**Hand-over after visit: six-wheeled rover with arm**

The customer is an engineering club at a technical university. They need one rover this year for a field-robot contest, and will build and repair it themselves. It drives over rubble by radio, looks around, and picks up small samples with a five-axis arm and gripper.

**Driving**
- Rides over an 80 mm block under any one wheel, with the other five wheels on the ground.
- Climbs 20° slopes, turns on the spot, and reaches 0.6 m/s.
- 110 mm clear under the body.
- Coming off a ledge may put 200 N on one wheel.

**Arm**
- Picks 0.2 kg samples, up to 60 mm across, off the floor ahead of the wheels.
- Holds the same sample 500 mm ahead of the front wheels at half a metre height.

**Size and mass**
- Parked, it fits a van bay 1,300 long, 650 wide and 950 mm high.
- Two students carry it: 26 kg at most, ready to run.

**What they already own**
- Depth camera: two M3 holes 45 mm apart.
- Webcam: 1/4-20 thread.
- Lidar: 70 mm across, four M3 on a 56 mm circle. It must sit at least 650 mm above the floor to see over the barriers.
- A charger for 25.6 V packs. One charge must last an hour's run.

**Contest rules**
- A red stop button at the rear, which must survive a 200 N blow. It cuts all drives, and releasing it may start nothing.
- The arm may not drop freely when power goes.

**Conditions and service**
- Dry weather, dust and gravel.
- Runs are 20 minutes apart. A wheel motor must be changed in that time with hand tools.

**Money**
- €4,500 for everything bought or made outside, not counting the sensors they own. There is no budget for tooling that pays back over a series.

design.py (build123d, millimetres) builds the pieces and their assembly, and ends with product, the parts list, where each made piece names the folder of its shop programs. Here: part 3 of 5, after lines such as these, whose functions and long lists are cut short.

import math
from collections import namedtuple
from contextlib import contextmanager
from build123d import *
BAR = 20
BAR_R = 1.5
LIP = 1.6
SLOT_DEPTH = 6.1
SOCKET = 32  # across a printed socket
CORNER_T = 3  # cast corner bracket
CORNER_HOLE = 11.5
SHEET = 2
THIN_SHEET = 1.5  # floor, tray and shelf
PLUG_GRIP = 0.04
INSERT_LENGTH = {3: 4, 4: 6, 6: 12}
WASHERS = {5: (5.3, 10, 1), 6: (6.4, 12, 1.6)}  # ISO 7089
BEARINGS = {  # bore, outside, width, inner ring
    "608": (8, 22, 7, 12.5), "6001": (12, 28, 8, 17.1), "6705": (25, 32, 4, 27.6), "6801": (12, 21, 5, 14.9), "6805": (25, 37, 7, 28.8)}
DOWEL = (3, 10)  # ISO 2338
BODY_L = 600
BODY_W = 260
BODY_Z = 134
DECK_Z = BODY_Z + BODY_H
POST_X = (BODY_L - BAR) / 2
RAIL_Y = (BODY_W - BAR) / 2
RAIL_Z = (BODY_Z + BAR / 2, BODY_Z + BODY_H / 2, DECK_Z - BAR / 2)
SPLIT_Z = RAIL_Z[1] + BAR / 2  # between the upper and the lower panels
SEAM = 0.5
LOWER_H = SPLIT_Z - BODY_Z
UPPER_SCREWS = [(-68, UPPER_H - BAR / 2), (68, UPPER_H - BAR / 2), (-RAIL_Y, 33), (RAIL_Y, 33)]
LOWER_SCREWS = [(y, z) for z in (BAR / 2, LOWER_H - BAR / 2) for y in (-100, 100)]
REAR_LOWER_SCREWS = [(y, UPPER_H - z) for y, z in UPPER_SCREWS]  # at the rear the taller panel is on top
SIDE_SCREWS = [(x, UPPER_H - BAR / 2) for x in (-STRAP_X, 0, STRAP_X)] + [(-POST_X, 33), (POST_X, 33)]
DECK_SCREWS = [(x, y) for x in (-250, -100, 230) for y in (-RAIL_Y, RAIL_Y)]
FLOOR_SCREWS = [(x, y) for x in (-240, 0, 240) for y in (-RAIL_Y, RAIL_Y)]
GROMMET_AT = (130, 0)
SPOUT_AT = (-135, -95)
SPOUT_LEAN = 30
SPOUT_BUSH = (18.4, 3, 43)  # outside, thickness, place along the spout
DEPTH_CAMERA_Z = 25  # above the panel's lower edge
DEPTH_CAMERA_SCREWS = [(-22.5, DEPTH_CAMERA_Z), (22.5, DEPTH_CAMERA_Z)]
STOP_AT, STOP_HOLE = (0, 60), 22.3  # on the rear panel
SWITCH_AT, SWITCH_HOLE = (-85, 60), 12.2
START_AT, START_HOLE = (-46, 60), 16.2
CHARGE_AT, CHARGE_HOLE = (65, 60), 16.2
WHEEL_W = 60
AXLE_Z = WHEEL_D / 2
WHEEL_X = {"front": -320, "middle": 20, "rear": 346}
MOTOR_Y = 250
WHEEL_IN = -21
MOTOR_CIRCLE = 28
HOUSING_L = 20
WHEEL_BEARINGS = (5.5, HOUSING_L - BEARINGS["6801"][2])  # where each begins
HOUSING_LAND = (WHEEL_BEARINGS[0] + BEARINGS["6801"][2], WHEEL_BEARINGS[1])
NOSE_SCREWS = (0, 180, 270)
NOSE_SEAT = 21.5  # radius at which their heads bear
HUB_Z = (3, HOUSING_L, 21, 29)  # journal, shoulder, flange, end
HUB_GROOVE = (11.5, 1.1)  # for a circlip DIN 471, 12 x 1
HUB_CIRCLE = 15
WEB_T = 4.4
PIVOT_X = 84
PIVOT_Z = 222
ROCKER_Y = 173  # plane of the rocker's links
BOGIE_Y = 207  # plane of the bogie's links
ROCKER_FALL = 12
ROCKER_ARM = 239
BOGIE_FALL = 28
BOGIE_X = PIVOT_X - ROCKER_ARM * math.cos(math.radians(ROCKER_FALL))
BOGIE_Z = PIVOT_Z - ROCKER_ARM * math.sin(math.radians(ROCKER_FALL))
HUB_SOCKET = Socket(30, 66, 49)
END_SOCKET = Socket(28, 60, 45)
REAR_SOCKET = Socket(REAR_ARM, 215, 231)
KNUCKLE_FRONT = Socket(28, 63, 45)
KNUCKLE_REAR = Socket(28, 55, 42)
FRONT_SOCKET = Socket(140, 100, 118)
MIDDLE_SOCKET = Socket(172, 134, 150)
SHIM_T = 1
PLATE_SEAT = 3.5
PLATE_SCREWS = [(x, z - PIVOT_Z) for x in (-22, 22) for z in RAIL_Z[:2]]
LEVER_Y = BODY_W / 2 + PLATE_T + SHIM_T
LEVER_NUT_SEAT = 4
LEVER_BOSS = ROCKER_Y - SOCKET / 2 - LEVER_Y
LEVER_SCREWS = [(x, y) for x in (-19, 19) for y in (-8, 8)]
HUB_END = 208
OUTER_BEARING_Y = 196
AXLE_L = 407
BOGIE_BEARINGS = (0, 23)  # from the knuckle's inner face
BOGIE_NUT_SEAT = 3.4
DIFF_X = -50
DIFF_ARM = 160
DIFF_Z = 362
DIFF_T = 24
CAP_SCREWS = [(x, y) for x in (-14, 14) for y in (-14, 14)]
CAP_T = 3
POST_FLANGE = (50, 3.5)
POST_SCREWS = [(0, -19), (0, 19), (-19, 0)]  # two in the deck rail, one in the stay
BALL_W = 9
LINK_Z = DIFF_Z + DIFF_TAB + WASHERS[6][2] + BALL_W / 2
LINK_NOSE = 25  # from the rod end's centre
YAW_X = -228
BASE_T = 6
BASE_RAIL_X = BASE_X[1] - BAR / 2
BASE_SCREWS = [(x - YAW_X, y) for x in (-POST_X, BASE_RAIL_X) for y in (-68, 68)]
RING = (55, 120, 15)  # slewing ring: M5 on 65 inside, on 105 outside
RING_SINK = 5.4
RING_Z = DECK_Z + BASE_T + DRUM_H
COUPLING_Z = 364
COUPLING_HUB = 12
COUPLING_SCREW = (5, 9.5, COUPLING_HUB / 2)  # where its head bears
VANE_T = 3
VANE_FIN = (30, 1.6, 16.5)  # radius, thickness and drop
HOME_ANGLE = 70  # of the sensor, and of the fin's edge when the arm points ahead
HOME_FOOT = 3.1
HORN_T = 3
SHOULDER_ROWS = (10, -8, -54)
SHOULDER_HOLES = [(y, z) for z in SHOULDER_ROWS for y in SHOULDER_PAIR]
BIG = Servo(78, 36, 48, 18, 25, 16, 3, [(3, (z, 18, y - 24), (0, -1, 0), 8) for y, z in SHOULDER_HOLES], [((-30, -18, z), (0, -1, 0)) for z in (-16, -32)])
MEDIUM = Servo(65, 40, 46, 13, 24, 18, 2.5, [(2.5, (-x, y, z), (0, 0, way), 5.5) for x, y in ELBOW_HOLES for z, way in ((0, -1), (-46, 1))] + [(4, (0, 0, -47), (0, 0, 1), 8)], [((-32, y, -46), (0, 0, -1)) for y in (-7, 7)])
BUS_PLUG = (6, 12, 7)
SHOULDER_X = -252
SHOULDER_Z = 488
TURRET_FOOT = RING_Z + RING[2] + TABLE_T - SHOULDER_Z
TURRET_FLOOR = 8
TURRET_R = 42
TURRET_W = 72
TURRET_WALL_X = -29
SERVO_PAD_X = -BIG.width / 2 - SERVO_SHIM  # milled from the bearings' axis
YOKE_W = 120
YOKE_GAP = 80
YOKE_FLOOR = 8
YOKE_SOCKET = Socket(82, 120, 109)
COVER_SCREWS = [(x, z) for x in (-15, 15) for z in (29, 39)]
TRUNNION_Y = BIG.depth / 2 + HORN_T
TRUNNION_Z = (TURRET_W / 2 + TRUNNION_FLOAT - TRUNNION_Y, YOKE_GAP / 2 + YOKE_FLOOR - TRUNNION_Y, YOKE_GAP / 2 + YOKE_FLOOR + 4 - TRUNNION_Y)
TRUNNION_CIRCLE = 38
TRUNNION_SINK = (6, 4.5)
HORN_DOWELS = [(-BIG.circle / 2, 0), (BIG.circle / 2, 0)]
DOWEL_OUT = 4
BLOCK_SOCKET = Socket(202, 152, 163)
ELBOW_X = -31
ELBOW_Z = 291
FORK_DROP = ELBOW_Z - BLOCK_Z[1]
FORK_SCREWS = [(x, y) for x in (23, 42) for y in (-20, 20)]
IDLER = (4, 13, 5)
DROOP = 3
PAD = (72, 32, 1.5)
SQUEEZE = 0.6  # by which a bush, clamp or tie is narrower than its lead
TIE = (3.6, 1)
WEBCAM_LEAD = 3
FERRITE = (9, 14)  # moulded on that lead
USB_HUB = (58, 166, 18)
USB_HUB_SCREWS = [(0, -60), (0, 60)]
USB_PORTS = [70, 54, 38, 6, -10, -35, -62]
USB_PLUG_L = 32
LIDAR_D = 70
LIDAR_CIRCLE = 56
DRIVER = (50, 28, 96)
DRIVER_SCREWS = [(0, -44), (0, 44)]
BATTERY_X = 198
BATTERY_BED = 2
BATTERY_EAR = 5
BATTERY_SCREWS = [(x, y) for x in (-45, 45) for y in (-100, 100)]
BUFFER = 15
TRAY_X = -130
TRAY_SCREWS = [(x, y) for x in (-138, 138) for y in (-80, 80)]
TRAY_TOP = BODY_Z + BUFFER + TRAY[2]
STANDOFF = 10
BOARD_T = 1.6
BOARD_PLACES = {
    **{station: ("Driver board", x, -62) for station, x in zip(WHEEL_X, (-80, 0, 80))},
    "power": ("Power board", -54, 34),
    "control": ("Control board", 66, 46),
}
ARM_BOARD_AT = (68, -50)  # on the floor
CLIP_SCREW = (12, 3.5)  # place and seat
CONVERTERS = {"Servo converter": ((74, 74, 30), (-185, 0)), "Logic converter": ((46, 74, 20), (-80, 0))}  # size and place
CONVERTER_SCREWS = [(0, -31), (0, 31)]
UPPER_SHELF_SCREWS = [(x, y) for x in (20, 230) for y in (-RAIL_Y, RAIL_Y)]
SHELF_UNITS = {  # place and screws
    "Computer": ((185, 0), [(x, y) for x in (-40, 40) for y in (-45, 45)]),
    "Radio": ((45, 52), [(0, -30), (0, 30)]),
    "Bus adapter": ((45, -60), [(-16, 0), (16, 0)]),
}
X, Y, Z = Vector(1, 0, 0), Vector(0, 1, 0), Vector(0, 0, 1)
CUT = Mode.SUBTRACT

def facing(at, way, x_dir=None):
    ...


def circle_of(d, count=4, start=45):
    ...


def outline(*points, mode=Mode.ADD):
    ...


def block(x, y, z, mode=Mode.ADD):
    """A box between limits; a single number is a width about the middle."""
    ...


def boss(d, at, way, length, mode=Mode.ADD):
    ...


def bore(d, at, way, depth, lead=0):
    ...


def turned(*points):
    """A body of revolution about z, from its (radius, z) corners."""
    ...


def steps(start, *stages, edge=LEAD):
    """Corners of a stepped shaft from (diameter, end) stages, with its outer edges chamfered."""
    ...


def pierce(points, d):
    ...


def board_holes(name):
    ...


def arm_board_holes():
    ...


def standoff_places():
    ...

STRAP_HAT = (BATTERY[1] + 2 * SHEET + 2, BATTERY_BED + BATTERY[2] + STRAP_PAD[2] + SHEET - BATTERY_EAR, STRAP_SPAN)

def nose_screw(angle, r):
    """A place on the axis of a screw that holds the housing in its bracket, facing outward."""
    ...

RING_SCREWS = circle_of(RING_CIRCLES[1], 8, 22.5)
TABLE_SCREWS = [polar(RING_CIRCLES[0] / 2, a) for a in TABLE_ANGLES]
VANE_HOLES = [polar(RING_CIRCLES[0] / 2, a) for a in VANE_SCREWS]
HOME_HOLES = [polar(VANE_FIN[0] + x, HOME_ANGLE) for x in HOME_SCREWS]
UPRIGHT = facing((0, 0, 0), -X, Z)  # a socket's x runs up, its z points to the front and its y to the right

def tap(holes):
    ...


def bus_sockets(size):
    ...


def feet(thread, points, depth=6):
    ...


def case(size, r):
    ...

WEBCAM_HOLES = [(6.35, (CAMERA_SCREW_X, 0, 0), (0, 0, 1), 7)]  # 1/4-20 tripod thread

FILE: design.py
WEBCAM_LENS = (-33, 0, 30)


def make_webcam():
    with BuildPart() as camera:
        with BuildSketch(Plane.YZ.offset(WEBCAM_LENS[0])):
            with Locations((0, WEBCAM_LENS[2])):
                RectangleRounded(90, 29, 11)
        extrude(amount=24)
        chamfer(camera.faces().filter_by(Axis.X).edges(), 2)
        with BuildSketch(Plane.XZ):  # folded clip
            outline((-30, 0), (22, 0), (26, 4), (26, 11), (22, 15), (-12, 15), (-12, 17), (-30, 17))
        extrude(amount=19, both=True)
        bore(20, WEBCAM_LENS, X, 2.5, 1.5)
        for y in (-31, 31):
            block((WEBCAM_LENS[0], WEBCAM_LENS[0] + 1), (y - 1.5, y + 1.5), (21, 39), CUT)
        tap(WEBCAM_HOLES)
    return camera.part


def make_lidar():
    with BuildPart() as lidar:
        turned(*steps(0, (LIDAR_D, 14), (LIDAR_D - 2, 16), (LIDAR_D, 26), (LIDAR_D - 8, 37), edge=0.9))
        tap(feet(3, circle_of(LIDAR_CIRCLE, 4, 0)))
    return lidar.part


def make_lidar_cap():
    with BuildPart() as cap:
        turned(*steps(37, (LIDAR_D - 10, 40), edge=1))
    return cap.part


def make_usb_hub():
    with BuildPart() as hub:
        case(USB_HUB, 3)
        chamfer(hub.edges().group_by(Axis.Z)[-1], 1.5)
        for y in USB_PORTS:
            block(12 - PLUG_GRIP, (y - 2.25 + PLUG_GRIP / 2, y + 2.25 - PLUG_GRIP / 2), (USB_HUB[2] - 9, USB_HUB[2]), CUT)  # USB A, gripping its plug
        tap(feet(3, USB_HUB_SCREWS))
    return hub.part


def make_usb_plug():
    with BuildPart() as plug:
        case((16, 8, 22), 2)
        block(12, 4.5, (-9, 0))
        boss(6, Z * USB_PLUG_L, -Z, 10)
    return plug.part


def make_cable_tie(leads, tail=0):
    """Drawn round a profile and the leads, (diameter, x), that lie on its +y face."""
    half, (wide, thick) = BAR / 2, TIE
    with BuildPart() as tie:
        with BuildSketch(mode=Mode.PRIVATE) as bundle:
            over = [(x + s * d, half + d - SQUEEZE) for s, (d, x) in ((-1, leads[0]), (1, leads[-1]))]
            outline((half, half), (half, -half), (-half, -half), (-half, half), *over)
            fillet(bundle.vertices(), BAR_R)
        with BuildSketch():
            offset(bundle.sketch, thick, mode=Mode.ADD)
            add(bundle.sketch, mode=CUT)
        extrude(amount=wide / 2, both=True)
        block((half + 0.5, half + 5), (3, 8), wide + 2.4)  # ratchet head
        if tail:
            block((half + 2, half + 2 + thick), (8, 8 + tail), wide)
    return tie.part


def make_ferrite():
    with BuildPart() as sleeve:
        turned(*steps(0, FERRITE, edge=1.5))
        bore(WEBCAM_LEAD, (0, 0, 0), Z, FERRITE[1])
    return sleeve.part


def make_stepper_driver():
    wide, thick, tall = DRIVER
    with BuildPart() as driver:
        block(wide, tall, (0, thick))
        for y in (32, 40):
            block(wide, (y, y + 4), (8, thick), CUT)
        tap(feet(3, DRIVER_SCREWS))
    return driver.part


def make_driver_terminals():
    with BuildPart() as strip:
        block((4, 15), (-32, 30), (DRIVER[1], DRIVER[1] + 7))
        with Locations((9.5, -1, DRIVER[1] + 7)), GridLocations(0, 5.08, 1, 12):
            Cylinder(1.7, 3, mode=CUT)
    return strip.part


# ================================================================ Catalogue units
ROD_END_D = 6  # bore in the ball (H7)
ROD_END_TH = 6  # thread
ROD_END_PITCH = 1  # thread pitch
ROD_END_B = 9  # ball width
ROD_END_C = 6.75  # eye width
ROD_END_HEAD = 20  # eye diameter
ROD_END_BALL = 12.7  # ball diameter
ROD_END_H = 36  # ball's centre to the end of the stud
ROD_END_TL = 22  # thread length


def make_rod_end_body():
    with BuildPart() as body:
        with Locations(Location((0, 0, 0), (90, 0, 0))):
            Cylinder(ROD_END_HEAD / 2, ROD_END_C)
        fillet(body.edges().filter_by(GeomType.CIRCLE), ROD_END_C * 0.15)
        with BuildSketch(Plane.XZ):  # half of the neck and stud, turned about z
            with BuildLine():
                Polyline((0, -ROD_END_BALL / 4 - ROD_END_HEAD / 4), (ROD_END_TH * 0.58, -ROD_END_BALL / 4 - ROD_END_HEAD / 4), (ROD_END_TH * 0.56, -ROD_END_HEAD / 2 - ROD_END_PITCH), (ROD_END_TH / 2, ROD_END_TL - ROD_END_H), (ROD_END_TH / 2, ROD_END_PITCH - ROD_END_H), (ROD_END_TH / 2 - ROD_END_PITCH * 0.7, -ROD_END_H), (0, -ROD_END_H), close=True)
            make_face()
        revolve(axis=Axis.Z)
        with Locations(Location((0, ROD_END_C / 2, 0), (90, 0, 0)), Location((0, -ROD_END_C / 2, 0), (90, 0, 0))):
            Cylinder(ROD_END_BALL * 0.35 + ROD_END_HEAD * 0.15, ROD_END_C * 0.1, mode=Mode.SUBTRACT)  # the race lies a little below the eye's faces
        Sphere(ROD_END_BALL / 2 + 0.03, mode=Mode.SUBTRACT)
    return body.part


def make_rod_end_ball():
    with BuildPart() as ball:
        Sphere(ROD_END_BALL / 2)
        Box(ROD_END_BALL, ROD_END_B, ROD_END_BALL, mode=Mode.INTERSECT)
        with Locations(Location((0, 0, 0), (90, 0, 0))):
            Cylinder(ROD_END_D / 2, ROD_END_B, mode=Mode.SUBTRACT)
    return ball.part


EMERGENCY_STOP_D = 22  # threaded body in the hole
EMERGENCY_STOP_COLLAR = 29.5  # collar diameter
EMERGENCY_STOP_COLLAR_H = 11  # collar height
EMERGENCY_STOP_HEAD = 40  # mushroom head diameter
EMERGENCY_STOP_HEAD_H = 19  # head height
EMERGENCY_STOP_RISE = 39  # head's top above the panel, without a key
EMERGENCY_STOP_TRAVEL = 5  # travel to the latch
EMERGENCY_STOP_KEY_D = 0  # lock barrel in the head, 0 for twist release
EMERGENCY_STOP_PANEL = 2  # panel thickness that it is drawn for
EMERGENCY_STOP_MAX_PANEL = 5  # thickest panel
EMERGENCY_STOP_NUT = 29  # fixing ring diameter
EMERGENCY_STOP_NUT_H = 6  # fixing ring height
EMERGENCY_STOP_DEEP = 47  # depth behind the panel's front, without solder tabs
EMERGENCY_STOP_BLOCK_W = 10  # width of one contact block
EMERGENCY_STOP_BLOCK_L = 38  # length of the contact blocks
EMERGENCY_STOP_BLOCKS = 2  # contact blocks side by side
EMERGENCY_STOP_SCREW = 5.5  # head of a terminal screw, turned from behind (0: solder tabs)
EMERGENCY_STOP_TERM_W = 0  # solder tab's width (0: screw terminals)
EMERGENCY_STOP_TERM_T = 0  # solder tab's thickness
EMERGENCY_STOP_TERM_L = 0  # solder tab's length


def make_emergency_stop_body():
    with BuildPart() as body:
        Cylinder(EMERGENCY_STOP_COLLAR / 2, EMERGENCY_STOP_COLLAR_H, align=(Align.CENTER, Align.CENTER, Align.MIN))
        fillet(body.edges().group_by(Axis.Z)[-1], 1.2)
        Cylinder(EMERGENCY_STOP_D / 2, EMERGENCY_STOP_MAX_PANEL + EMERGENCY_STOP_NUT_H + 2, rotation=(180, 0, 0), align=(Align.CENTER, Align.CENTER, Align.MIN))
        with Locations((0, 0, EMERGENCY_STOP_COLLAR_H)):
            Cylinder(0.41 * EMERGENCY_STOP_D + 0.15, 2 * EMERGENCY_STOP_TRAVEL + 2, mode=Mode.SUBTRACT)  # the head's stem slides here
    return body.part


def make_emergency_stop_head():
    with BuildPart() as head:
        with Locations((0, 0, EMERGENCY_STOP_RISE - EMERGENCY_STOP_HEAD_H / 2)):
            Cylinder(EMERGENCY_STOP_HEAD / 2, EMERGENCY_STOP_HEAD_H)
        fillet(head.edges().group_by(Axis.Z)[-1], 0.5 * EMERGENCY_STOP_HEAD_H)
        fillet(head.edges().group_by(Axis.Z)[0], 1.5)
        with Locations((0, 0, EMERGENCY_STOP_COLLAR_H - 0.8)):
            Cylinder(0.41 * EMERGENCY_STOP_D, EMERGENCY_STOP_RISE - EMERGENCY_STOP_COLLAR_H - 2, align=(Align.CENTER, Align.CENTER, Align.MIN))
        if EMERGENCY_STOP_KEY_D:
            with Locations((0, 0, EMERGENCY_STOP_RISE - 1)):
                Cylinder(EMERGENCY_STOP_KEY_D / 2, 5, align=(Align.CENTER, Align.CENTER, Align.MIN))
            with Locations((0, 0, EMERGENCY_STOP_RISE + 4)):
                Box(2, 0.55 * EMERGENCY_STOP_KEY_D, 6, mode=Mode.SUBTRACT)  # keyway
        else:
            with BuildSketch(Plane.XY.offset(EMERGENCY_STOP_RISE)):  # arrows that show the way to turn
                for a in (0, 120, 240):
                    SlotArc(CenterArc((0, 0), 0.19 * EMERGENCY_STOP_HEAD, a, 60), 0.035 * EMERGENCY_STOP_HEAD)
                    with Locations(Location((0.19 * EMERGENCY_STOP_HEAD * math.cos(math.radians(a)), 0.19 * EMERGENCY_STOP_HEAD * math.sin(math.radians(a)), 0), (0, 0, a + 30))):
                        RegularPolygon(0.07 * EMERGENCY_STOP_HEAD, 3)
            extrude(amount=-0.7, mode=Mode.SUBTRACT)
    return head.part


def make_emergency_stop_nut():
    with BuildPart() as nut:
        with Locations((0, 0, -EMERGENCY_STOP_PANEL - EMERGENCY_STOP_NUT_H / 2)):
            Cylinder(EMERGENCY_STOP_NUT / 2, EMERGENCY_STOP_NUT_H)
            with PolarLocations(EMERGENCY_STOP_NUT / 2, 12):
                Cylinder(0.05 * EMERGENCY_STOP_NUT, EMERGENCY_STOP_NUT_H, mode=Mode.SUBTRACT)
            Cylinder(EMERGENCY_STOP_D / 2, EMERGENCY_STOP_NUT_H, mode=Mode.SUBTRACT)
    return nut.part

def make_emergency_stop_contacts():
    top = -EMERGENCY_STOP_MAX_PANEL - EMERGENCY_STOP_NUT_H - 2
    with BuildPart() as contacts:
        with Locations((0, 0, top - 3)):
            Box(EMERGENCY_STOP_COLLAR, EMERGENCY_STOP_COLLAR, 6)  # coupling on the body's end
        fillet(contacts.edges().filter_by(Axis.Z), 2)
        with Locations((0, 0, (top - 6 - EMERGENCY_STOP_DEEP) / 2)):
            with GridLocations(EMERGENCY_STOP_BLOCK_W, 0, EMERGENCY_STOP_BLOCKS, 1):
                Box(EMERGENCY_STOP_BLOCK_W - 0.3, EMERGENCY_STOP_BLOCK_L, EMERGENCY_STOP_DEEP + top - 6)
        if EMERGENCY_STOP_SCREW:
            with GridLocations(EMERGENCY_STOP_BLOCK_W, EMERGENCY_STOP_BLOCK_L, EMERGENCY_STOP_BLOCKS, 2):
                with Locations((0, 0, 8 - EMERGENCY_STOP_DEEP)):
                    Box(4.5, 12, 4.5, mode=Mode.SUBTRACT)  # the wire goes in at the block's end
            with GridLocations(EMERGENCY_STOP_BLOCK_W, EMERGENCY_STOP_BLOCK_L - 10, EMERGENCY_STOP_BLOCKS, 2):
                with Locations((0, 0, -EMERGENCY_STOP_DEEP)):
                    Cylinder(EMERGENCY_STOP_SCREW / 2 + 0.5, 6, mode=Mode.SUBTRACT)
                with Locations((0, 0, 2.2 - EMERGENCY_STOP_DEEP)):
                    Cylinder(EMERGENCY_STOP_SCREW / 2, 2.4)  # terminal screw, sunk
                with Locations((0, 0, 1 - EMERGENCY_STOP_DEEP)):
                    Box(EMERGENCY_STOP_SCREW, 1, 1.6, mode=Mode.SUBTRACT)
        else:
            with Locations((0, 0, -EMERGENCY_STOP_DEEP - EMERGENCY_STOP_TERM_L / 2)):
                with GridLocations(EMERGENCY_STOP_BLOCK_W, EMERGENCY_STOP_BLOCK_L - 1.6 * EMERGENCY_STOP_TERM_W, EMERGENCY_STOP_BLOCKS, 2):
                    Box(EMERGENCY_STOP_TERM_W, EMERGENCY_STOP_TERM_T, EMERGENCY_STOP_TERM_L)
    return contacts.part


START_BARREL = 16  # thread
START_HEAD = (18, 2)
START_BUTTON = 12
START_TRAVEL = 2.5
START_THREAD_L = 15
START_DEPTH = 26  # behind the panel's front, without the tabs
START_TABS = (-4, 0, 4)
START_TAB_L = 7


def make_start_button_body():
    with BuildPart() as body:
        boss(START_HEAD[0], (0, 0, 0), Z, START_HEAD[1])
        chamfer(body.edges().sort_by(Axis.Z)[-1], 0.8)
        boss(START_BARREL, (0, 0, 0), -Z, START_THREAD_L)
        boss(START_BARREL - 2, (0, 0, 0), -Z, START_DEPTH)  # switch block
        with Locations(*[(x, 0) for x in START_TABS]):
            block(0.5, 2.8, (-START_DEPTH - START_TAB_L, -START_DEPTH))
        bore(START_BUTTON + 0.2, Z * START_HEAD[1], -Z, 2.6 + START_TRAVEL)
    return body.part


def make_start_button():
    with BuildPart() as button:
        boss(START_BUTTON, Z * (START_HEAD[1] - 2.5), Z, 2.8)
        fillet(button.edges().sort_by(Axis.Z)[-1], 0.25)
    return button.part


CIRCLIP_T = 1
CIRCLIP_LUG = (3.3, 3.4)  # across and along the ring
CIRCLIP_B = 1.8  # width opposite the gap
CIRCLIP_HOLE = 1.7
CIRCLIP_GAP = 3.3


def make_circlip():
    inner, across = HUB_GROOVE[0] / 2, (CIRCLIP_GAP + CIRCLIP_LUG[1]) / 2
    with BuildPart() as ring:
        with BuildSketch() as flat:
            with Locations((0, 0.2 * CIRCLIP_B)):
                Circle(inner + 0.8 * CIRCLIP_B)  # off centre: the ring thins towards its lugs
            with Locations((-across, -0.6 * inner), (across, -0.6 * inner)):
                Rectangle(CIRCLIP_LUG[1], inner + CIRCLIP_LUG[0], align=(Align.CENTER, Align.MAX))
            Circle(inner + CIRCLIP_LUG[0], mode=Mode.INTERSECT)
            Circle(inner, mode=CUT)
            Rectangle(CIRCLIP_GAP, inner + 2 * CIRCLIP_LUG[0], align=(Align.CENTER, Align.MAX), mode=CUT)
            fillet(flat.vertices(), 0.15 * CIRCLIP_B)
            down = math.sqrt((inner + CIRCLIP_LUG[0] - CIRCLIP_HOLE) ** 2 - across**2)
            pierce([(-across, -down), (across, -down)], CIRCLIP_HOLE)
        extrude(amount=CIRCLIP_T)
    return ring.part


CIRCULAR_GX_RING = 2  # pins on the circle
CIRCULAR_GX_MID = 0  # pins in the middle, 0 or 1
CIRCULAR_GX_PC = 7.6  # pins' circle
CIRCULAR_GX_PIND = 2  # pin diameter
CIRCULAR_GX_THREAD = 16  # thread, pitch 1 mm
CIRCULAR_GX_FRONT = 11.5  # from the panel's back to the front end
CIRCULAR_GX_FLANGE = 19  # flange diameter
CIRCULAR_GX_FT = 2.5  # flange thickness
CIRCULAR_GX_REAR = 16  # diameter behind the flange
CIRCULAR_GX_BACK = 7.5  # from the panel's back to the insert's end
CIRCULAR_GX_CUP = 4.5  # length of the solder cups
CIRCULAR_GX_L = 23.5  # length overall
CIRCULAR_GX_INSIDE = 13.2  # bore for the plug
CIRCULAR_GX_NUT = 18  # nut across flats
CIRCULAR_GX_NUTT = 2  # nut thickness


def make_circular_gx_shell():
    with BuildPart() as shell:
        with BuildSketch(Plane.XY.offset(-CIRCULAR_GX_BACK)):
            Circle(CIRCULAR_GX_REAR / 2)
        extrude(amount=CIRCULAR_GX_BACK)
        with BuildSketch(Plane.XY.offset(-CIRCULAR_GX_FT)):
            Circle(CIRCULAR_GX_FLANGE / 2)
        extrude(amount=CIRCULAR_GX_FT)
        with BuildSketch():
            Circle(CIRCULAR_GX_THREAD / 2)
        extrude(amount=CIRCULAR_GX_FRONT)
        chamfer(shell.faces().sort_by(Axis.Z)[-1].edges(), 0.4)
        Cylinder(CIRCULAR_GX_INSIDE / 2, 3 * CIRCULAR_GX_L, mode=Mode.SUBTRACT)
        with Locations((0, CIRCULAR_GX_INSIDE / 2, 0)):  # the slot for the plug's key
            Box(2.2, 1.2, CIRCULAR_GX_FRONT + 1, align=(Align.CENTER, Align.CENTER, Align.MIN), mode=Mode.SUBTRACT)
    return shell.part


def make_circular_gx_insert():
    with BuildPart() as insert:
        with Locations((0, 0, -CIRCULAR_GX_BACK)):
            Cylinder(CIRCULAR_GX_INSIDE / 2 - 0.03, CIRCULAR_GX_BACK + 1, align=(Align.CENTER, Align.CENTER, Align.MIN))
        with PolarLocations(CIRCULAR_GX_PC / 2, CIRCULAR_GX_RING, start_angle=90 + 180 / CIRCULAR_GX_RING):
            Cylinder(CIRCULAR_GX_PIND / 2 + 0.03, 3 * CIRCULAR_GX_L, mode=Mode.SUBTRACT)
        if CIRCULAR_GX_MID:
            Cylinder(CIRCULAR_GX_PIND / 2 + 0.03, 3 * CIRCULAR_GX_L, mode=Mode.SUBTRACT)
    return insert.part


def make_circular_gx_pins():
    with BuildPart() as pins:
        with BuildSketch(Plane.XY.offset(-CIRCULAR_GX_BACK - CIRCULAR_GX_CUP)) as ends:
            with PolarLocations(CIRCULAR_GX_PC / 2, CIRCULAR_GX_RING, start_angle=90 + 180 / CIRCULAR_GX_RING):
                Circle(CIRCULAR_GX_PIND / 2)
            if CIRCULAR_GX_MID:
                Circle(CIRCULAR_GX_PIND / 2)
        extrude(amount=CIRCULAR_GX_L - 2)
        chamfer(pins.faces().group_by(Axis.Z)[-1].edges(), 0.2 * CIRCULAR_GX_PIND)
        with BuildSketch(Plane.XY.offset(-CIRCULAR_GX_BACK - CIRCULAR_GX_CUP)):  # hollow ends for the solder
            with PolarLocations(CIRCULAR_GX_PC / 2, CIRCULAR_GX_RING, start_angle=90 + 180 / CIRCULAR_GX_RING):
                Circle(0.32 * CIRCULAR_GX_PIND)
            if CIRCULAR_GX_MID:
                Circle(0.32 * CIRCULAR_GX_PIND)
        extrude(amount=CIRCULAR_GX_CUP - 0.5, mode=Mode.SUBTRACT)
    return pins.part


def make_circular_gx_nut():
    with BuildPart() as nut:
        with BuildSketch(Plane.XY.offset(2)):
            RegularPolygon(CIRCULAR_GX_NUT / 2, 6, major_radius=False)
            Circle(CIRCULAR_GX_THREAD / 2 + 0.04, mode=Mode.SUBTRACT)
        extrude(amount=CIRCULAR_GX_NUTT)
    return nut.part


RUBBER_GROMMET_HOLE = 25  # hole in the panel
RUBBER_GROMMET_T = 2  # panel thickness
RUBBER_GROMMET_BORE = 19  # bore, for the cable
RUBBER_GROMMET_OD = 31  # flange diameter
RUBBER_GROMMET_F = 2  # flange thickness, each side
RUBBER_GROMMET_H = 6  # height over all
RUBBER_GROMMET_SKIN = 0  # skin that closes the bore at the outer face, 0 if open


def make_rubber_grommet_grommet():
    with BuildPart() as grommet:
        with Locations((0, 0, RUBBER_GROMMET_F / 2), (0, 0, -RUBBER_GROMMET_T - RUBBER_GROMMET_F / 2)):
            Cylinder(RUBBER_GROMMET_OD / 2, RUBBER_GROMMET_F)
        fillet(grommet.edges(), 0.4 * RUBBER_GROMMET_F)
        with Locations((0, 0, -RUBBER_GROMMET_T / 2)):
            Cylinder(RUBBER_GROMMET_HOLE / 2, RUBBER_GROMMET_T)  # the groove that the panel sits in
        with Locations((0, 0, RUBBER_GROMMET_F - RUBBER_GROMMET_SKIN)):
            Cylinder(RUBBER_GROMMET_BORE / 2, RUBBER_GROMMET_H - RUBBER_GROMMET_SKIN, align=(Align.CENTER, Align.CENTER, Align.MAX), mode=Mode.SUBTRACT)
        rims = grommet.edges().filter_by(GeomType.CIRCLE).filter_by(lambda e: abs(e.radius - RUBBER_GROMMET_BORE / 2) < 0.01).sort_by(Axis.Z)
        fillet(rims[:1] if RUBBER_GROMMET_SKIN else rims, 0.2 * RUBBER_GROMMET_F)
    return grommet.part


HEXAGON_STANDOFF_MALE_M = 3  # both threads, major diameter
HEXAGON_STANDOFF_MALE_PITCH = 0.5  # thread pitch
HEXAGON_STANDOFF_MALE_L = 10  # length of the hexagon, the height that it gives
HEXAGON_STANDOFF_MALE_STUD = 6  # stud length
HEXAGON_STANDOFF_MALE_AF = 5.5  # width across flats
HEXAGON_STANDOFF_MALE_DEPTH = 6  # female thread depth


def make_hexagon_standoff_male_standoff():
    up, down = (Align.CENTER, Align.CENTER, Align.MIN), (Align.CENTER, Align.CENTER, Align.MAX)
    with BuildPart() as standoff:
        Cylinder(0.59 * HEXAGON_STANDOFF_MALE_AF, HEXAGON_STANDOFF_MALE_L, align=up)
        chamfer(standoff.edges().filter_by(GeomType.CIRCLE), 0.08 * HEXAGON_STANDOFF_MALE_AF)  # turned ends, which cut the hexagon's corners
        with BuildSketch():
            RegularPolygon(HEXAGON_STANDOFF_MALE_AF / 2, 6, major_radius=False, rotation=30)
        extrude(amount=HEXAGON_STANDOFF_MALE_L, mode=Mode.INTERSECT)
        with Locations((0, 0, HEXAGON_STANDOFF_MALE_L)):
            Cylinder(HEXAGON_STANDOFF_MALE_M / 2, HEXAGON_STANDOFF_MALE_DEPTH, align=down, mode=Mode.SUBTRACT)  # female thread, at its major diameter
        Cylinder(HEXAGON_STANDOFF_MALE_M / 2 - 0.65 * HEXAGON_STANDOFF_MALE_PITCH, 1.5 * HEXAGON_STANDOFF_MALE_PITCH, align=down)  # undercut
        with Locations((0, 0, -1.5 * HEXAGON_STANDOFF_MALE_PITCH)):
            Cylinder(HEXAGON_STANDOFF_MALE_M / 2, HEXAGON_STANDOFF_MALE_STUD - 1.5 * HEXAGON_STANDOFF_MALE_PITCH, align=down)  # stud
        chamfer(standoff.edges().group_by(Axis.Z)[0], 0.6 * HEXAGON_STANDOFF_MALE_PITCH)
    return standoff.part


# ================================================================ Where each copy goes, in the order of assembly
places, bodies, joins, order, cables = {}, {"body": []}, [], [], []
benches = [order]
SIDES = {"left": -1, "right": 1}


def listed(vector):
    return [round(v, 4) + 0.0 for v in vector]


def point(frame, *at):
    return (frame * Pos(*at)).position


def heading(frame, way):
    return point(frame, way) - frame.position


def place(piece, body, at):
    places.setdefault(piece, []).append(at)
    name = f"{piece}-{len(places[piece])}"
    bodies.setdefault(body, []).append(name)
    return name


def step(names, way, travel, **more):
    benches[-1].append({"put": names, "from": listed(way), "travel": travel, **more} if benches[-1] else {"put": names})


def fit(piece, body, at, way=Z, travel=30, joined=None):
    """Puts one copy in, from a way in its own coordinates. joined: (other copy, kind of join)."""
    name = place(piece, body, at)
    step([name], heading(at, way), travel)
    if joined:
        joins.append([name, *joined])
    return name


def fit_all(piece, body, ats, travel=30, joined=None):
    """Puts in copies that all come along their own z."""
    names = [place(piece, body, at) for at in ats]
    step(names, heading(ats[0], Z), travel)
    joins.extend([name, *joined] for name in names if joined)
    return names


def fit_unit(parts, way, travel):
    """Puts in the parts (piece, body, place) of one bought unit."""
    names = [place(*part) for part in parts]
    step(names, way, travel)
    return names


@contextmanager
def aside(name, way, travel):
    """What is put in here is built on the bench, and then goes in as one."""
    benches.append([])
    yield
    order.append({"group": name, "steps": benches.pop()})
    step(["@" + name], way, travel)


def screws(kind, body, frame, points, z, way=Z):
    """Screws whose heads bear at z of the frame, and face that way."""
    return fit_all(kind, body, [frame * facing((x, y, z), way) for x, y in points], int(kind.rpartition("x")[2]) + 6)


def sheet_screws(frame, points, thickness=SHEET):
    """Screws that hold a sheet to the frame; they pass through their nuts and stay off the slot's floor."""
    screws("Washer screw M5x8", "body", frame, points, thickness + WASHERS[5][2])


def inserts(thread, body, host, ats):
    fit_all(f"Insert M{thread}", body, ats, INSERT_LENGTH[thread] + 4, (host, "press"))  # knurled, and melted in with a hot iron


def t_nut(body, face):
    """A hammer nut under a profile's face, whose x runs along the slot; it drops in, turns a quarter, and stays there by its spring."""
    at = face * Pos(0, 0, -LIP)
    step([place("T-nut", body, at)], heading(at, Z), 8, turn={"at": listed(at.position), "axis": listed(heading(at, Z)), "angle": 90})


def t_nuts(frame, points, across=()):
    for x, y in points:
        t_nut("body", frame * Pos(x, y, 0) * Rot(0, 0, 90 if (x, y) in across else 0))


def lying(start, run, face):
    """The place of a profile that runs from start, with its counterbores toward face."""
    return facing(start, run, Vector(run).cross(face))


def end_screws(points, way):
    fit_all("Button screw M5x25", "body", [facing(Vector(at) + way * (BAR / 2 - SLOT_DEPTH), way) for at in points], 35)


def corner_legs(corner):
    return corner * facing(X * CORNER_HOLE, Z, X), corner * facing(Z * CORNER_HOLE, X, Z)


def corner_screw(leg):
    fit("Button screw M5x8", "body", leg * Pos(0, 0, CORNER_T), travel=14)


def corner(at, run, rise):
    """A cast bracket in the corner between a rail, which runs one way, and a post."""
    frame = facing(at, rise, run)
    for leg in corner_legs(frame):
        t_nut("body", leg)
    fit("Corner bracket", "body", frame, X + Z, 20)
    for leg in corner_legs(frame):
        corner_screw(leg)


def link(piece, body, frame, start, end, *nuts):
    """A profile along a frame's x, with a nut at each (x, side)."""
    fit(piece, body, frame * facing(X * min(start, end), X, Y))
    for x, side in nuts:
        t_nut(body, frame * facing(X * x + side * (BAR / 2), side, X))


def socket_screws(body, frame, size, *sides):
    for side in sides:
        seat = frame * facing(X * size.screw + side * (SOCKET / 2), side)
        fit("Washer screw M5x12", body, seat * Pos(0, 0, WASHERS[5][2]))


def bearing(size, at, outer_body, inner_body, housing, way=Z, travel=20, seat="press"):
    outer, inner = fit_unit([(f"Bearing {size} outer", outer_body, at), (f"Bearing {size} inner", inner_body, at)], heading(at, way), travel)
    joins.append([outer, housing, seat])
    return inner


def servo(name, size, at, case_body, horn_body, way, travel):
    return fit_unit([(f"{name} case", case_body, at), (f"{name} horn", horn_body, at)], way, travel)


def bus_plugs(size, at, body, servo_case, used=(0, 1)):
    """Plugs the leads in, and gives the place at which each leaves its plug."""
    sockets = [at * bus_sockets(size)[k] for k in used]
    for s in sockets:
        fit("Bus plug", body, s, travel=10, joined=(servo_case, "press"))  # held by its contacts and a friction latch
    return [s * Pos(0, 0, BUS_PLUG[2]) for s in sockets]


def outward(s, x, y, z):
    """A frame on the left (-1) or right (1) side, with z outward and y up."""
    return facing((x, s * y, z), Y * s, X * -s)


def pointing(s, frame, angle):
    """That frame turned so that its x rises by an angle from the way to the rear."""
    return frame * Rot(0, 0, angle if s < 0 else 180 - angle)


def end_frame(x):
    fit("Corner post", "body", lying((x, -RAIL_Y, BODY_Z), Z, -Y))
    for z in RAIL_Z:
        fit("Cross rail", "body", lying((x, BAR / 2 - RAIL_Y, z), Y, Z))
    end_screws([(x, -RAIL_Y, z) for z in RAIL_Z], -Y)
    fit("Corner post", "body", lying((x, RAIL_Y, BODY_Z), Z, Y), -Y)
    end_screws([(x, RAIL_Y, z) for z in RAIL_Z], Y)


def loom_clip_at(station, s):
    return Vector(TRAY_X + BOARD_PLACES[station][1], s * RAIL_Y, RAIL_Z[1] - BAR / 2)


def is_unwrapped(station, s):
    return station == "front" and s > 0


def loom_clips(s):
    for station in WHEEL_X:
        at = Pos(loom_clip_at(station, s))
        face = at * facing(X * CLIP_SCREW[0], -Z, X)
        t_nut("body", face)
        fit("Lead clip" if is_unwrapped(station, s) else "Loom clip", "body", at, -Z, 10)
        fit("Button screw M5x8", "body", face * Pos(0, 0, CLIP_SCREW[1]), travel=14)


def build_frame():
    inner = BODY_L / 2 - BAR
    end_frame(-POST_X)
    for level, z in enumerate(RAIL_Z[:2]):
        for side, s in SIDES.items():
            rail = lying((-inner, s * RAIL_Y, z), X, Y * s)
            if level == 0:
                fit("Side rail", "body", rail, -Y)
            else:
                with aside(f"{side} middle rail", Y * s, 30):
                    fit("Side rail", "body", rail)
                    loom_clips(s)
            corner((-inner, s * RAIL_Y, z + BAR / 2), X, Z)
        if level == 0:
            with aside("rear frame", X, 30):
                end_frame(POST_X)
        for s in SIDES.values():
            corner((inner, s * RAIL_Y, z + BAR / 2), -X, Z)


def build_floor():
    under, top = facing((0, 0, BODY_Z), -Z, X), Pos(0, 0, BODY_Z)
    t_nuts(under, FLOOR_SCREWS)
    with aside("floor", -Z, 110):
        fit("Floor", "body", Pos(0, 0, BODY_Z - THIN_SHEET))
        for name, (_, (x, y)) in CONVERTERS.items():
            fit(name, "body", top * Pos(x, y))
            screws("Button screw M4x8", "body", top * Pos(x, y), CONVERTER_SCREWS, -THIN_SHEET, -Z)
        bed, tray = top * Pos(BATTERY_X, 0), top * Pos(TRAY_X, 0)
        fit("Battery bed", "body", bed * Rot(0, 0, 90))
        fit("Battery", "body", bed * Pos(0, 0, BATTERY_BED))
        for k, (x, _) in enumerate(BATTERY_SCREWS[::2], 1):
            at = bed * Pos(x, 0, BATTERY_EAR) * Rot(0, 0, 90)
            with aside(f"battery strap {k}", Z, 85):
                strap = fit("Battery strap", "body", at)
                fit("Strap pad", "body", at * Pos(0, 0, STRAP_HAT[1] - SHEET), -Z, 80, (strap, "glue"))
        screws("Button screw M4x16", "body", bed, BATTERY_SCREWS, -THIN_SHEET, -Z)
        fit_all("Lock nut M4", "body", [bed * Pos(x, y, BATTERY_EAR + SHEET) for x, y in BATTERY_SCREWS], 15)
        fit_all("Rubber mount", "body", [tray * Pos(x, y) for x, y in TRAY_SCREWS])
        screws("Button screw M4x6", "body", tray, TRAY_SCREWS, -THIN_SHEET, -Z)
        with aside("board tray", Z, 45):
            fit("Board tray", "body", tray * Pos(0, 0, BUFFER))
            fit_all("Standoff", "body", [Pos(TRAY_X + x, y, TRAY_TOP) for x, y in standoff_places()], 12)
            fit_all("Lock nut M3", "body", [facing((TRAY_X + x, y, TRAY_TOP - THIN_SHEET), -Z) for x, y in standoff_places()], 12)
        screws("Button screw M4x6", "body", tray, TRAY_SCREWS, BUFFER + THIN_SHEET)
        for name, x, y in BOARD_PLACES.values():
            at = Pos(TRAY_X + x, y, TRAY_TOP + STANDOFF)
            fit(name, "body", at)
            screws("Button screw M3x6", "body", at, board_holes(name), BOARD_T)
        with aside("arm board", Z, 30):
            fit("Arm board", "body", top * Pos(*ARM_BOARD_AT, STANDOFF))
            fit_all("Standoff", "body", [top * facing((x, y, STANDOFF), -Z) for x, y in arm_board_holes()], 12)
            fit_all("Lock nut M3", "body", [top * Pos(x, y, STANDOFF + BOARD_T) for x, y in arm_board_holes()], 12)
        screws("Button screw M3x6", "body", top, arm_board_holes(), -THIN_SHEET, -Z)
    sheet_screws(under, FLOOR_SCREWS, THIN_SHEET)


def build_upper_bay():
    seat, top = Pos(0, 0, SPLIT_Z), Pos(0, 0, SPLIT_Z + THIN_SHEET)
    t_nuts(seat, UPPER_SHELF_SCREWS)
    with aside("upper shelf", Z, 110):
        fit("Upper shelf", "body", seat)
        for name, (at, holes) in SHELF_UNITS.items():
            fit(name, "body", top * Pos(*at))
            screws("Button screw M3x6", "body", seat * Pos(*at), holes, 0, -Z)
    sheet_screws(seat, UPPER_SHELF_SCREWS, THIN_SHEET)
    inner = BODY_L / 2 - BAR
    corners = [facing((e * inner, s * RAIL_Y, DECK_Z - BAR), -Z, X * -e) for e in (-1, 1) for s in SIDES.values()]
    for frame in corners:
        t_nut("body", corner_legs(frame)[1])
    with aside("top frame", Z, 50):
        fit("Stay rail", "body", lying((BASE_RAIL_X + BAR / 2, 0, RAIL_Z[2]), X, Z))
        for x, way in ((BASE_RAIL_X, -X), (DIFF_X, X)):
            fit("Deck rail", "body", lying((x, BAR / 2 - RAIL_Y, RAIL_Z[2]), Y, way), -Y)
            end_screws([(x, 0, RAIL_Z[2])], way)
        fit("Top rail", "body", lying((-inner, -RAIL_Y, RAIL_Z[2]), X, -Y), -Y)
        fit("Top rail", "body", lying((-inner, RAIL_Y, RAIL_Z[2]), X, Y), -Y)
        for s in SIDES.values():
            end_screws([(x, s * RAIL_Y, RAIL_Z[2]) for x in (BASE_RAIL_X, DIFF_X)], Y * s)
        for frame in corners:
            t_nut("body", corner_legs(frame)[0])
            fit("Corner bracket", "body", frame)
            corner_screw(corner_legs(frame)[0])
    for frame in corners:
        leg = corner_legs(frame)[1]
        name = place("Button screw M5x8", "body", leg * Pos(0, 0, CORNER_T))
        benches[-1].append({"put": [name], "path": [listed(heading(leg, Z) * 30), [0, frame.position.Y / 3, 0]]})


def panel(piece, frame, points, upright, fittings=None):
    """A wall panel on its nuts; upright: the screws that go into posts."""
    t_nuts(frame, points, upright)
    if fittings:
        with aside(piece.lower(), heading(frame, Z), 70):
            fit(piece, "body", frame)
            fittings(frame)
    else:
        fit(piece, "body", frame)


def depth_camera(frame):
    at = frame * Pos(0, DEPTH_CAMERA_Z, SHEET)
    fit_unit([("Depth camera", "body", at), ("Depth camera window", "body", at)], heading(at, Z), 20)
    screws("Button screw M3x6", "body", frame, DEPTH_CAMERA_SCREWS, 0, -Z)


def controls(frame):
    stop, inward = frame * Pos(*STOP_AT, SHEET), heading(frame, -Z)
    fit_unit([("Stop button body", "body", stop), ("Stop button head", "stop button", stop)], -inward, 25)
    fit("Stop button nut", "body", stop, -Z)
    fit("Stop button contacts", "body", stop, -Z)
    start = frame * Pos(*START_AT, SHEET)
    fit_unit([("Start button body", "body", start), ("Start button", "start button", start)], -inward, 40)
    fit("Start button nut", "body", frame * facing(START_AT, -Z), travel=35)
    fit("Main switch", "body", frame * Pos(*SWITCH_AT), -Z, 35)
    fit("Switch nut", "body", frame * Pos(*SWITCH_AT, SHEET), travel=35)
    shell, insert, _ = fit_unit([(f"Charge socket {part}", "body", frame * Pos(*CHARGE_AT)) for part in ("shell", "insert", "pins")], inward, 25)
    joins.append([insert, shell, "crimp"])
    fit("Charge socket nut", "body", frame * Pos(*CHARGE_AT))


def build_panels():
    upper_z = SPLIT_Z + SEAM
    for piece, e, z, points, fittings in (("Front upper panel", -1, upper_z, UPPER_SCREWS, None), ("Front lower panel", -1, BODY_Z, LOWER_SCREWS, depth_camera),
                                          ("Rear upper panel", 1, DECK_Z - LOWER_H, LOWER_SCREWS, controls), ("Rear lower panel", 1, BODY_Z, REAR_LOWER_SCREWS, None)):
        frame = facing((e * BODY_L / 2, 0, z), X * e, Y * e)
        panel(piece, frame, points, [(y, z) for y, z in points if abs(y) == RAIL_Y], fittings)
        sheet_screws(frame, points)
    for s in SIDES.values():
        frame, strap = outward(s, 0, BODY_W / 2, upper_z), SIDE_SCREWS[2]
        panel("Side panel", frame, SIDE_SCREWS, SIDE_SCREWS[3:])
        sheet_screws(frame, [at for at in SIDE_SCREWS if s > 0 or at != strap])
        if s < 0:
            fit("Lid strap", "body", frame * Pos(*strap, SHEET))
            screws("Button screw M5x8", "body", frame, [strap], SHEET + PAD[2])
    deck = Pos(0, 0, DECK_Z)
    t_nuts(deck, DECK_SCREWS)
    name = fit("Deck", "body", deck)
    sheet_screws(deck, DECK_SCREWS)
    fit("Grommet", "body", deck * Pos(*GROMMET_AT, SHEET), travel=10, joined=(name, "snap"))
    spout = fit("Cable spout", "body", deck * Pos(*SPOUT_AT, SHEET), travel=10, joined=(name, "glue"))
    fit("Spout bush", "body", deck * Pos(*SPOUT_AT, SHEET) * Rot(0, SPOUT_LEAN, 0) * Pos(0, 0, SPOUT_BUSH[2]), travel=10, joined=(spout, "snap"))


def wheel_unit(side, station, carrier):
    """Housing, motor and wheel in one bracket. With the wheel off, four screws free the motor."""
    body, frame = f"{side} {station} wheel", outward(SIDES[side], WHEEL_X[station], MOTOR_Y, AXLE_Z)
    spun, out = frame * Rot(0, 0, -90), heading(frame, Z)
    with aside(f"{body} bearings", out, 25):
        housing = fit("Wheel housing", carrier, frame)
        rings = [bearing("6801", frame * Pos(0, 0, WHEEL_BEARINGS[1]), carrier, body, housing)]
        fit("Wheel spacer", body, spun * Pos(0, 0, HOUSING_LAND[0]), -Z, 20)
        rings.append(bearing("6801", frame * Pos(0, 0, WHEEL_BEARINGS[0]), carrier, body, housing, -Z))
        hub = fit("Wheel hub", body, spun, travel=25)
        joins.extend([hub, ring, "press"] for ring in rings)
        fit("Circlip", body, spun * Pos(0, 0, WHEEL_BEARINGS[0] - CIRCLIP_T), -Z, 10, (hub, "snap"))
    for angle in NOSE_SCREWS:
        fit("Button screw M3x10", carrier, frame * nose_screw(angle, NOSE_SEAT), travel=14)
    motor = fit_unit([("Wheel motor", carrier, frame), ("Wheel motor shaft", body, spun)], -out, 130)
    screws("Cap screw M3x25", carrier, frame, circle_of(MOTOR_CIRCLE), HOUSING_L)
    with aside(body, out, 60):
        centre = fit("Wheel centre", body, spun)
        tyre = fit("Front tyre" if station == "front" else "Tyre", body, spun * Pos(0, 0, WHEEL_IN), -Z, WHEEL_W + 10, (centre, "snap"))
    screws("Button screw M3x8", body, spun, circle_of(HUB_CIRCLE), HUB_Z[3] + WEB_T)
    wheels.append((body, carrier, listed(frame.position), motor, tyre))


wheels = []


def bracket_on(side, station, body, frame, size, sign=1):
    """Slides a wheel bracket onto the end of its link."""
    at = outward(SIDES[side], WHEEL_X[station], MOTOR_Y, AXLE_Z)
    name = place(f"{station.capitalize()} bracket {side}", body, at)
    step([name], heading(frame, X), 50)
    socket_screws(body, frame, size, Z)
    wheel_unit(side, station, body)


def build_bogie(side):
    s, body = SIDES[side], f"{side} bogie"
    pivot, inner = outward(s, BOGIE_X, BOGIE_Y, BOGIE_Z), -SOCKET / 2
    knuckle = fit(f"Bogie knuckle {side}", body, pivot)
    bearing("608", pivot * Pos(0, 0, inner), body, f"{side} rocker", knuckle, -Z)
    fit("Bogie spacer", f"{side} rocker", pivot * Pos(0, 0, inner + BEARINGS["608"][2]))
    bearing("608", pivot * Pos(0, 0, inner + BOGIE_BEARINGS[1]), body, f"{side} rocker", knuckle)
    for station, piece, angle, near, far in (("front", "Bogie front link", 180, KNUCKLE_FRONT, FRONT_SOCKET), ("middle", "Bogie rear link", -BOGIE_FALL, KNUCKLE_REAR, MIDDLE_SOCKET)):
        frame = pointing(s, pivot, angle)
        with aside(f"{side} {piece.lower()}", heading(frame, X), 45):
            link(piece, body, frame, near.floor, far.floor, (near.screw, Z), (far.screw, Z))
        socket_screws(body, frame, near, Z)
        bracket_on(side, station, body, frame, far)
    return knuckle


def build_side(side):
    """One rocker with its bogie and three wheels, built on the bench and slid onto the axle."""
    s, body = SIDES[side], f"{side} rocker"
    hub_at, lever_at = outward(s, PIVOT_X, ROCKER_Y, PIVOT_Z), outward(s, PIVOT_X, LEVER_Y, PIVOT_Z)
    front, rear = pointing(s, hub_at, 180 + ROCKER_FALL), pointing(s, hub_at, -ROCKER_FALL)
    end_at = pointing(s, outward(s, BOGIE_X, ROCKER_Y, BOGIE_Z), ROCKER_FALL)
    fit("Axle shim", "body", lever_at * Pos(0, 0, -SHIM_T), travel=80)
    with aside(f"{side} side", Y * s, 100):
        hub = fit("Rocker hub", body, hub_at)
        inserts(4, body, hub, [hub_at * facing((x, y, -SOCKET / 2), -Z) for x, y in LEVER_SCREWS])
        bearing("6001", outward(s, PIVOT_X, OUTER_BEARING_Y, PIVOT_Z), body, "body", hub)
        fit("Axle spacer", "body", lever_at * Pos(0, 0, BEARINGS["6001"][2]), -Z, 60)
        lever = fit("Rocker lever", body, lever_at, -Z)
        screws("Cap screw M4x20", body, lever_at, LEVER_SCREWS, LEVER_BOSS - 14, -Z)
        bearing("6001", lever_at, body, "body", lever, -Z)
        with aside(f"{side} rocker rear link", heading(rear, X), 45):
            link("Rocker rear link", body, rear, HUB_SOCKET.floor, REAR_SOCKET.floor, (HUB_SOCKET.screw, Z), (REAR_SOCKET.screw, Z))
        socket_screws(body, rear, HUB_SOCKET, Z)
        bracket_on(side, "rear", body, rear, REAR_SOCKET)
        with aside(f"{side} rocker front link", heading(front, X), 45):
            link("Rocker front link", body, front, HUB_SOCKET.floor, ROCKER_ARM - END_SOCKET.floor, (HUB_SOCKET.screw, Z), (ROCKER_ARM - END_SOCKET.screw, -Z))
        socket_screws(body, front, HUB_SOCKET, Z)
        end = fit("Rocker end", body, end_at, -X, 45)
        socket_screws(body, end_at, END_SOCKET, -Z)
        for k in range(2):
            fit("Bogie shim", body, end_at * Pos(0, 0, SOCKET / 2 + k * SHIM_T))
        with aside(f"{side} bogie", Y * s, 110):
            knuckle = build_bogie(side)
        fit("Bogie pin", body, outward(s, BOGIE_X, BOGIE_Y - SOCKET / 2 + BOGIE_BEARINGS[1] + BEARINGS["608"][2], BOGIE_Z), travel=80)
        seat = end_at * facing(Z * (BOGIE_NUT_SEAT - SOCKET / 2), -Z)
        fit("Washer M6", body, seat, travel=20)
        fit("Lock nut M6", body, seat * Pos(0, 0, WASHERS[6][2]), travel=20)
    seat = outward(s, PIVOT_X, OUTER_BEARING_Y + BEARINGS["6001"][2], PIVOT_Z)
    fit("Large washer M6", "body", seat)
    fit("Button screw M6x12", "body", seat * Pos(0, 0, WASHERS[6][2]))
    fit("Rocker cap", body, outward(s, PIVOT_X, HUB_END, PIVOT_Z), travel=10, joined=(hub, "glue"))
    fit("Bogie cap", f"{side} bogie", outward(s, BOGIE_X, BOGIE_Y + SOCKET / 2, BOGIE_Z), travel=10, joined=(knuckle, "glue"))
    return {"lever": lever, "end": end, "knuckle": knuckle}


def build_suspension():
    stops = {}
    for side, s in SIDES.items():
        frame = outward(s, PIVOT_X, BODY_W / 2, PIVOT_Z)
        t_nuts(frame, PLATE_SCREWS)
        stops[side] = {"plate": fit("Pivot plate", "body", frame, travel=35)}
        screws("Button screw M5x8", "body", frame, PLATE_SCREWS, PLATE_SEAT)
    fit("Rocker axle", "body", outward(-1, PIVOT_X, 0, PIVOT_Z), travel=AXLE_L)
    for side in SIDES:
        stops[side].update(build_side(side))
    return stops


def build_differential():
    foot, bar_at = Pos(DIFF_X, 0, DECK_Z), Pos(DIFF_X, 0, DIFF_Z)
    width = BEARINGS["6001"][2]
    t_nuts(foot, POST_SCREWS, POST_SCREWS[:2])
    fit("Bar post", "body", foot)
    screws("Button screw M5x8", "body", foot, POST_SCREWS, POST_FLANGE[1])
    with aside("differential bar", Z, 40):
        bar = fit("Differential bar", "bar", bar_at)
        for k in (2, 1):
            bearing("6001", bar_at * Pos(0, 0, DIFF_T - k * width), "bar", "body", bar)
        fit("Bar cap", "bar", bar_at * Pos(0, 0, DIFF_T))
        screws("Button screw M3x10", "bar", bar_at, CAP_SCREWS, DIFF_T + CAP_T)
    fit("Large washer M6", "body", bar_at * Pos(0, 0, DIFF_T))
    fit("Button screw M6x12", "body", bar_at * Pos(0, 0, DIFF_T + WASHERS[6][2]))
    for side, s in SIDES.items():
        body, rocker = f"{side} link", f"{side} rocker"
        rear, eye = facing((PIVOT_X, s * DIFF_ARM, LINK_Z), Y * s, X), Pos(DIFF_X, s * DIFF_ARM, LINK_Z)
        nose = facing(point(eye, LINK_NOSE, 0, 0), -X)
        fit("Washer M6", "bar", eye * Pos(0, 0, -BALL_W / 2 - WASHERS[6][2]))
        fit("Link spacer", rocker, facing((PIVOT_X, s * LEVER_Y, LINK_Z), Y * s), travel=15)
        with aside(body, Y * s, 40):
            name = fit("Differential link", body, rear)
            ring, _ = fit_unit([("Link bearing ring", body, rear), ("Link bearing ball", rocker, rear)], Y * s, 15)
            joins.append([ring, name, "glue"])
            inserts(6, body, name, [nose])
            with aside(f"{side} rod end", -X, 20):
                rod = facing(eye.position, -X, -Y)
                fit_unit([("Rod end", body, rod), ("Rod end ball", "bar", rod)], Z, 0)
                fit("Thin nut M6", body, nose, -Z, 20)
        fit("Button screw M6x30", rocker, rear * Pos(0, 0, 3), travel=40)
        fit("Button screw M6x30", "bar", eye * Pos(0, 0, BALL_W / 2), travel=40)
        for holder, seat in ((rocker, facing((PIVOT_X, s * (LEVER_Y + LEVER_NUT_SEAT), LINK_Z), Y * -s)), ("bar", facing((DIFF_X, s * DIFF_ARM, DIFF_Z), -Z))):
            fit("Large washer M6" if holder == rocker else "Washer M6", holder, seat, travel=15)
            fit("Lock nut M6", holder, seat * Pos(0, 0, WASHERS[6][2]), travel=15)


SHOULDER = Pos(SHOULDER_X, 0, SHOULDER_Z)
FOREARM = SHOULDER * Pos(ELBOW_X, 0, ELBOW_Z) * Rot(0, 0, 180) * Rot(0, DROOP, 0)
plugs, clamps, rack_stops = {}, {}, {}


def build_arm_base():
    deck, ring = Pos(YAW_X, 0, DECK_Z), Pos(YAW_X, 0, RING_Z)
    flat = Rot(0, 0, 180)
    coupling = Pos(YAW_X, 0, COUPLING_Z) * flat
    t_nuts(deck, BASE_SCREWS, BASE_SCREWS)
    with aside("arm base", Z, 120):
        fit("Base plate", "body", deck)
        _, shaft = fit_unit([("Yaw motor", "body", deck), ("Yaw motor shaft", "turret", deck * flat)], -Z, 30)
        screws("Cap screw M3x12", "body", deck, circle_of(MOTOR_CIRCLE), BASE_T)
        fit("Home sensor", "body", deck * Rot(0, 0, HOME_ANGLE) * Pos(VANE_FIN[0], 0, BASE_T))
        screws("Cap screw M3x8", "body", deck, HOME_HOLES, BASE_T + HOME_FOOT)
        fit("Coupling hub", "turret", coupling, travel=20, joined=(shaft, "clamp"))
        fit("Cap screw M4x12", "turret", coupling * facing(COUPLING_SCREW, X), travel=25)
        fit("Base drum", "body", deck * Pos(0, 0, BASE_T))
        with aside("slewing ring", Z, 30):
            fit_unit([("Slewing ring outer", "body", ring), ("Slewing ring inner", "turret", ring)], Z, 20)
            fit("Yaw vane", "turret", ring, -Z, 10)
            screws("Button screw M5x12", "turret", ring, VANE_HOLES, -VANE_T, -Z)
        screws("Cap screw M5x40", "body", ring, RING_SCREWS, RING[2] - RING_SINK)
        fit("Coupling disc", "turret", coupling * Pos(0, 0, COUPLING_HUB))
        fit("Turntable", "turret", ring * Pos(0, 0, RING[2]))
    screws("Washer screw M5x12", "body", deck, BASE_SCREWS, BASE_T + WASHERS[5][2])

def build_shoulder():
    turret = fit("Turret", "turret", SHOULDER)
    screws("Cap screw M5x25", "turret", Pos(YAW_X, 0, SHOULDER_Z), TABLE_SCREWS, TURRET_FOOT + TURRET_FLOOR)
    at, front = SHOULDER * facing(Y * (-BIG.depth / 2), -Y, Z), SHOULDER * facing(X * TURRET_WALL_X, -X, -Y)
    servo_case, _ = servo("Shoulder servo", BIG, at, "turret", "upper arm", X, 90)
    plugs["shoulder"] = bus_plugs(BIG, at, "turret", servo_case, [0])
    rings = {s: bearing("6805", SHOULDER * facing(Y * (s * (TURRET_W / 2 - BEARINGS["6805"][2])), Y * s), "turret", "upper arm", turret) for s in SIDES.values()}
    covers = {s: outward(s, SHOULDER_X, YOKE_W / 2 - SHEET, SHOULDER_Z) for s in SIDES.values()}
    with aside("yoke", Z, 100):
        yoke = fit("Shoulder yoke", "upper arm", SHOULDER)
        for s in SIDES.values():
            inserts(4, "upper arm", yoke, [SHOULDER * facing((x, s * (YOKE_GAP / 2 + YOKE_FLOOR), z), Y * s) for x, z in circle_of(TRUNNION_CIRCLE)])
            inserts(3, "upper arm", yoke, [covers[s] * Pos(at) for at in COVER_SCREWS])
    for s in SIDES.values():
        at = SHOULDER * facing(Y * (s * TRUNNION_Y), Y * s, Z)
        if s < 0:
            with aside("driven trunnion", Y * s, 45):
                trunnion = fit("Trunnion", "upper arm", at)
                fit_all("Dowel", "upper arm", [at * facing((x, y, DOWEL[1] - DOWEL_OUT), -Z) for x, y in HORN_DOWELS], 12, (trunnion, "press"))
            screws("Cap screw M3x25", "upper arm", at, circle_of(BIG.circle), TRUNNION_Z[2] - TRUNNION_SINK[1])
        else:
            trunnion = fit("Trunnion", "upper arm", at, travel=40)
        joins.append([trunnion, rings[s], "glue"])  # retaining compound of medium strength, which sets once the screws are tight
        screws("Cap screw M4x10", "upper arm", at, circle_of(TRUNNION_CIRCLE), TRUNNION_Z[2])
    # The servo now hangs on the trunnion, in line with the bearings. It is shimmed to the pads as it hangs, and only then screwed fast.
    for z in sorted(SHOULDER_ROWS):
        shim = place("Servo shim", "turret", SHOULDER * facing((SERVO_PAD_X, 0, z), X, Y))
        order.append({"put": [shim], "path": [listed(Z * (TURRET_R - z)), listed(X * -40)]})  # over the front wall and down behind it
    fit("Upper servo plate", "turret", front)
    fit("Lower servo plate", "turret", front)
    screws("Button screw M3x20", "turret", front, SHOULDER_HOLES, SHEET)
    for at in covers.values():
        fit("Yoke cover", "upper arm", at)
        screws("Button screw M3x6", "upper arm", at, COVER_SCREWS, SHEET)
    upright, body = SHOULDER * UPRIGHT, "upper arm"
    with aside("upper arm", Z, 50):
        link("Upper arm", body, upright, YOKE_SOCKET.floor, BLOCK_SOCKET.floor, *[(size.screw, side) for size in (YOKE_SOCKET, BLOCK_SOCKET) for side in (Z, -Y)])
    socket_screws(body, upright, YOKE_SOCKET, Z, -Y)
    elbow = fit("Elbow block", body, SHOULDER, travel=60)
    socket_screws(body, upright, BLOCK_SOCKET, Z, -Y)
    axis = SHOULDER * Pos(ELBOW_X, 0, ELBOW_Z)
    inserts(4, body, elbow, [axis * Pos(x, y, -FORK_DROP) for x, y in FORK_SCREWS])
    fork = fit("Elbow fork", body, axis)
    screws("Button screw M4x8", body, axis, FORK_SCREWS, SHEET - FORK_DROP)
    at = FOREARM * facing(Y * (MEDIUM.depth / 2), Y, -X)
    horn_at = axis * facing(Y * (-MEDIUM.depth / 2), -Y, X)
    servo_case, _ = fit_unit([("Elbow servo case", "forearm", at), ("Elbow servo horn", body, horn_at)], Z, 50)
    screws("Cap screw M2.5x6", body, horn_at, circle_of(MEDIUM.circle), HORN_T + SHEET)
    idler = axis * facing(Y * (MEDIUM.depth / 2 + 1), Y)
    outer, _ = fit_unit([("Idler bearing outer", body, idler), ("Idler bearing inner", "forearm", idler)], Y, 12)
    joins.append([outer, fork, "press"])
    fit("Cap screw M4x12", "forearm", idler * Pos(0, 0, IDLER[2]), travel=20)
    plugs["elbow"] = bus_plugs(MEDIUM, at, "forearm", servo_case, [1])


def side_screws(kind, body, frame, points, y):
    """Screws from both sides, at (x, z) of the frame."""
    for s in (-1, 1):
        fit_all(kind, body, [frame * facing((x, s * y, z), Y * s) for x, z in points], 20)
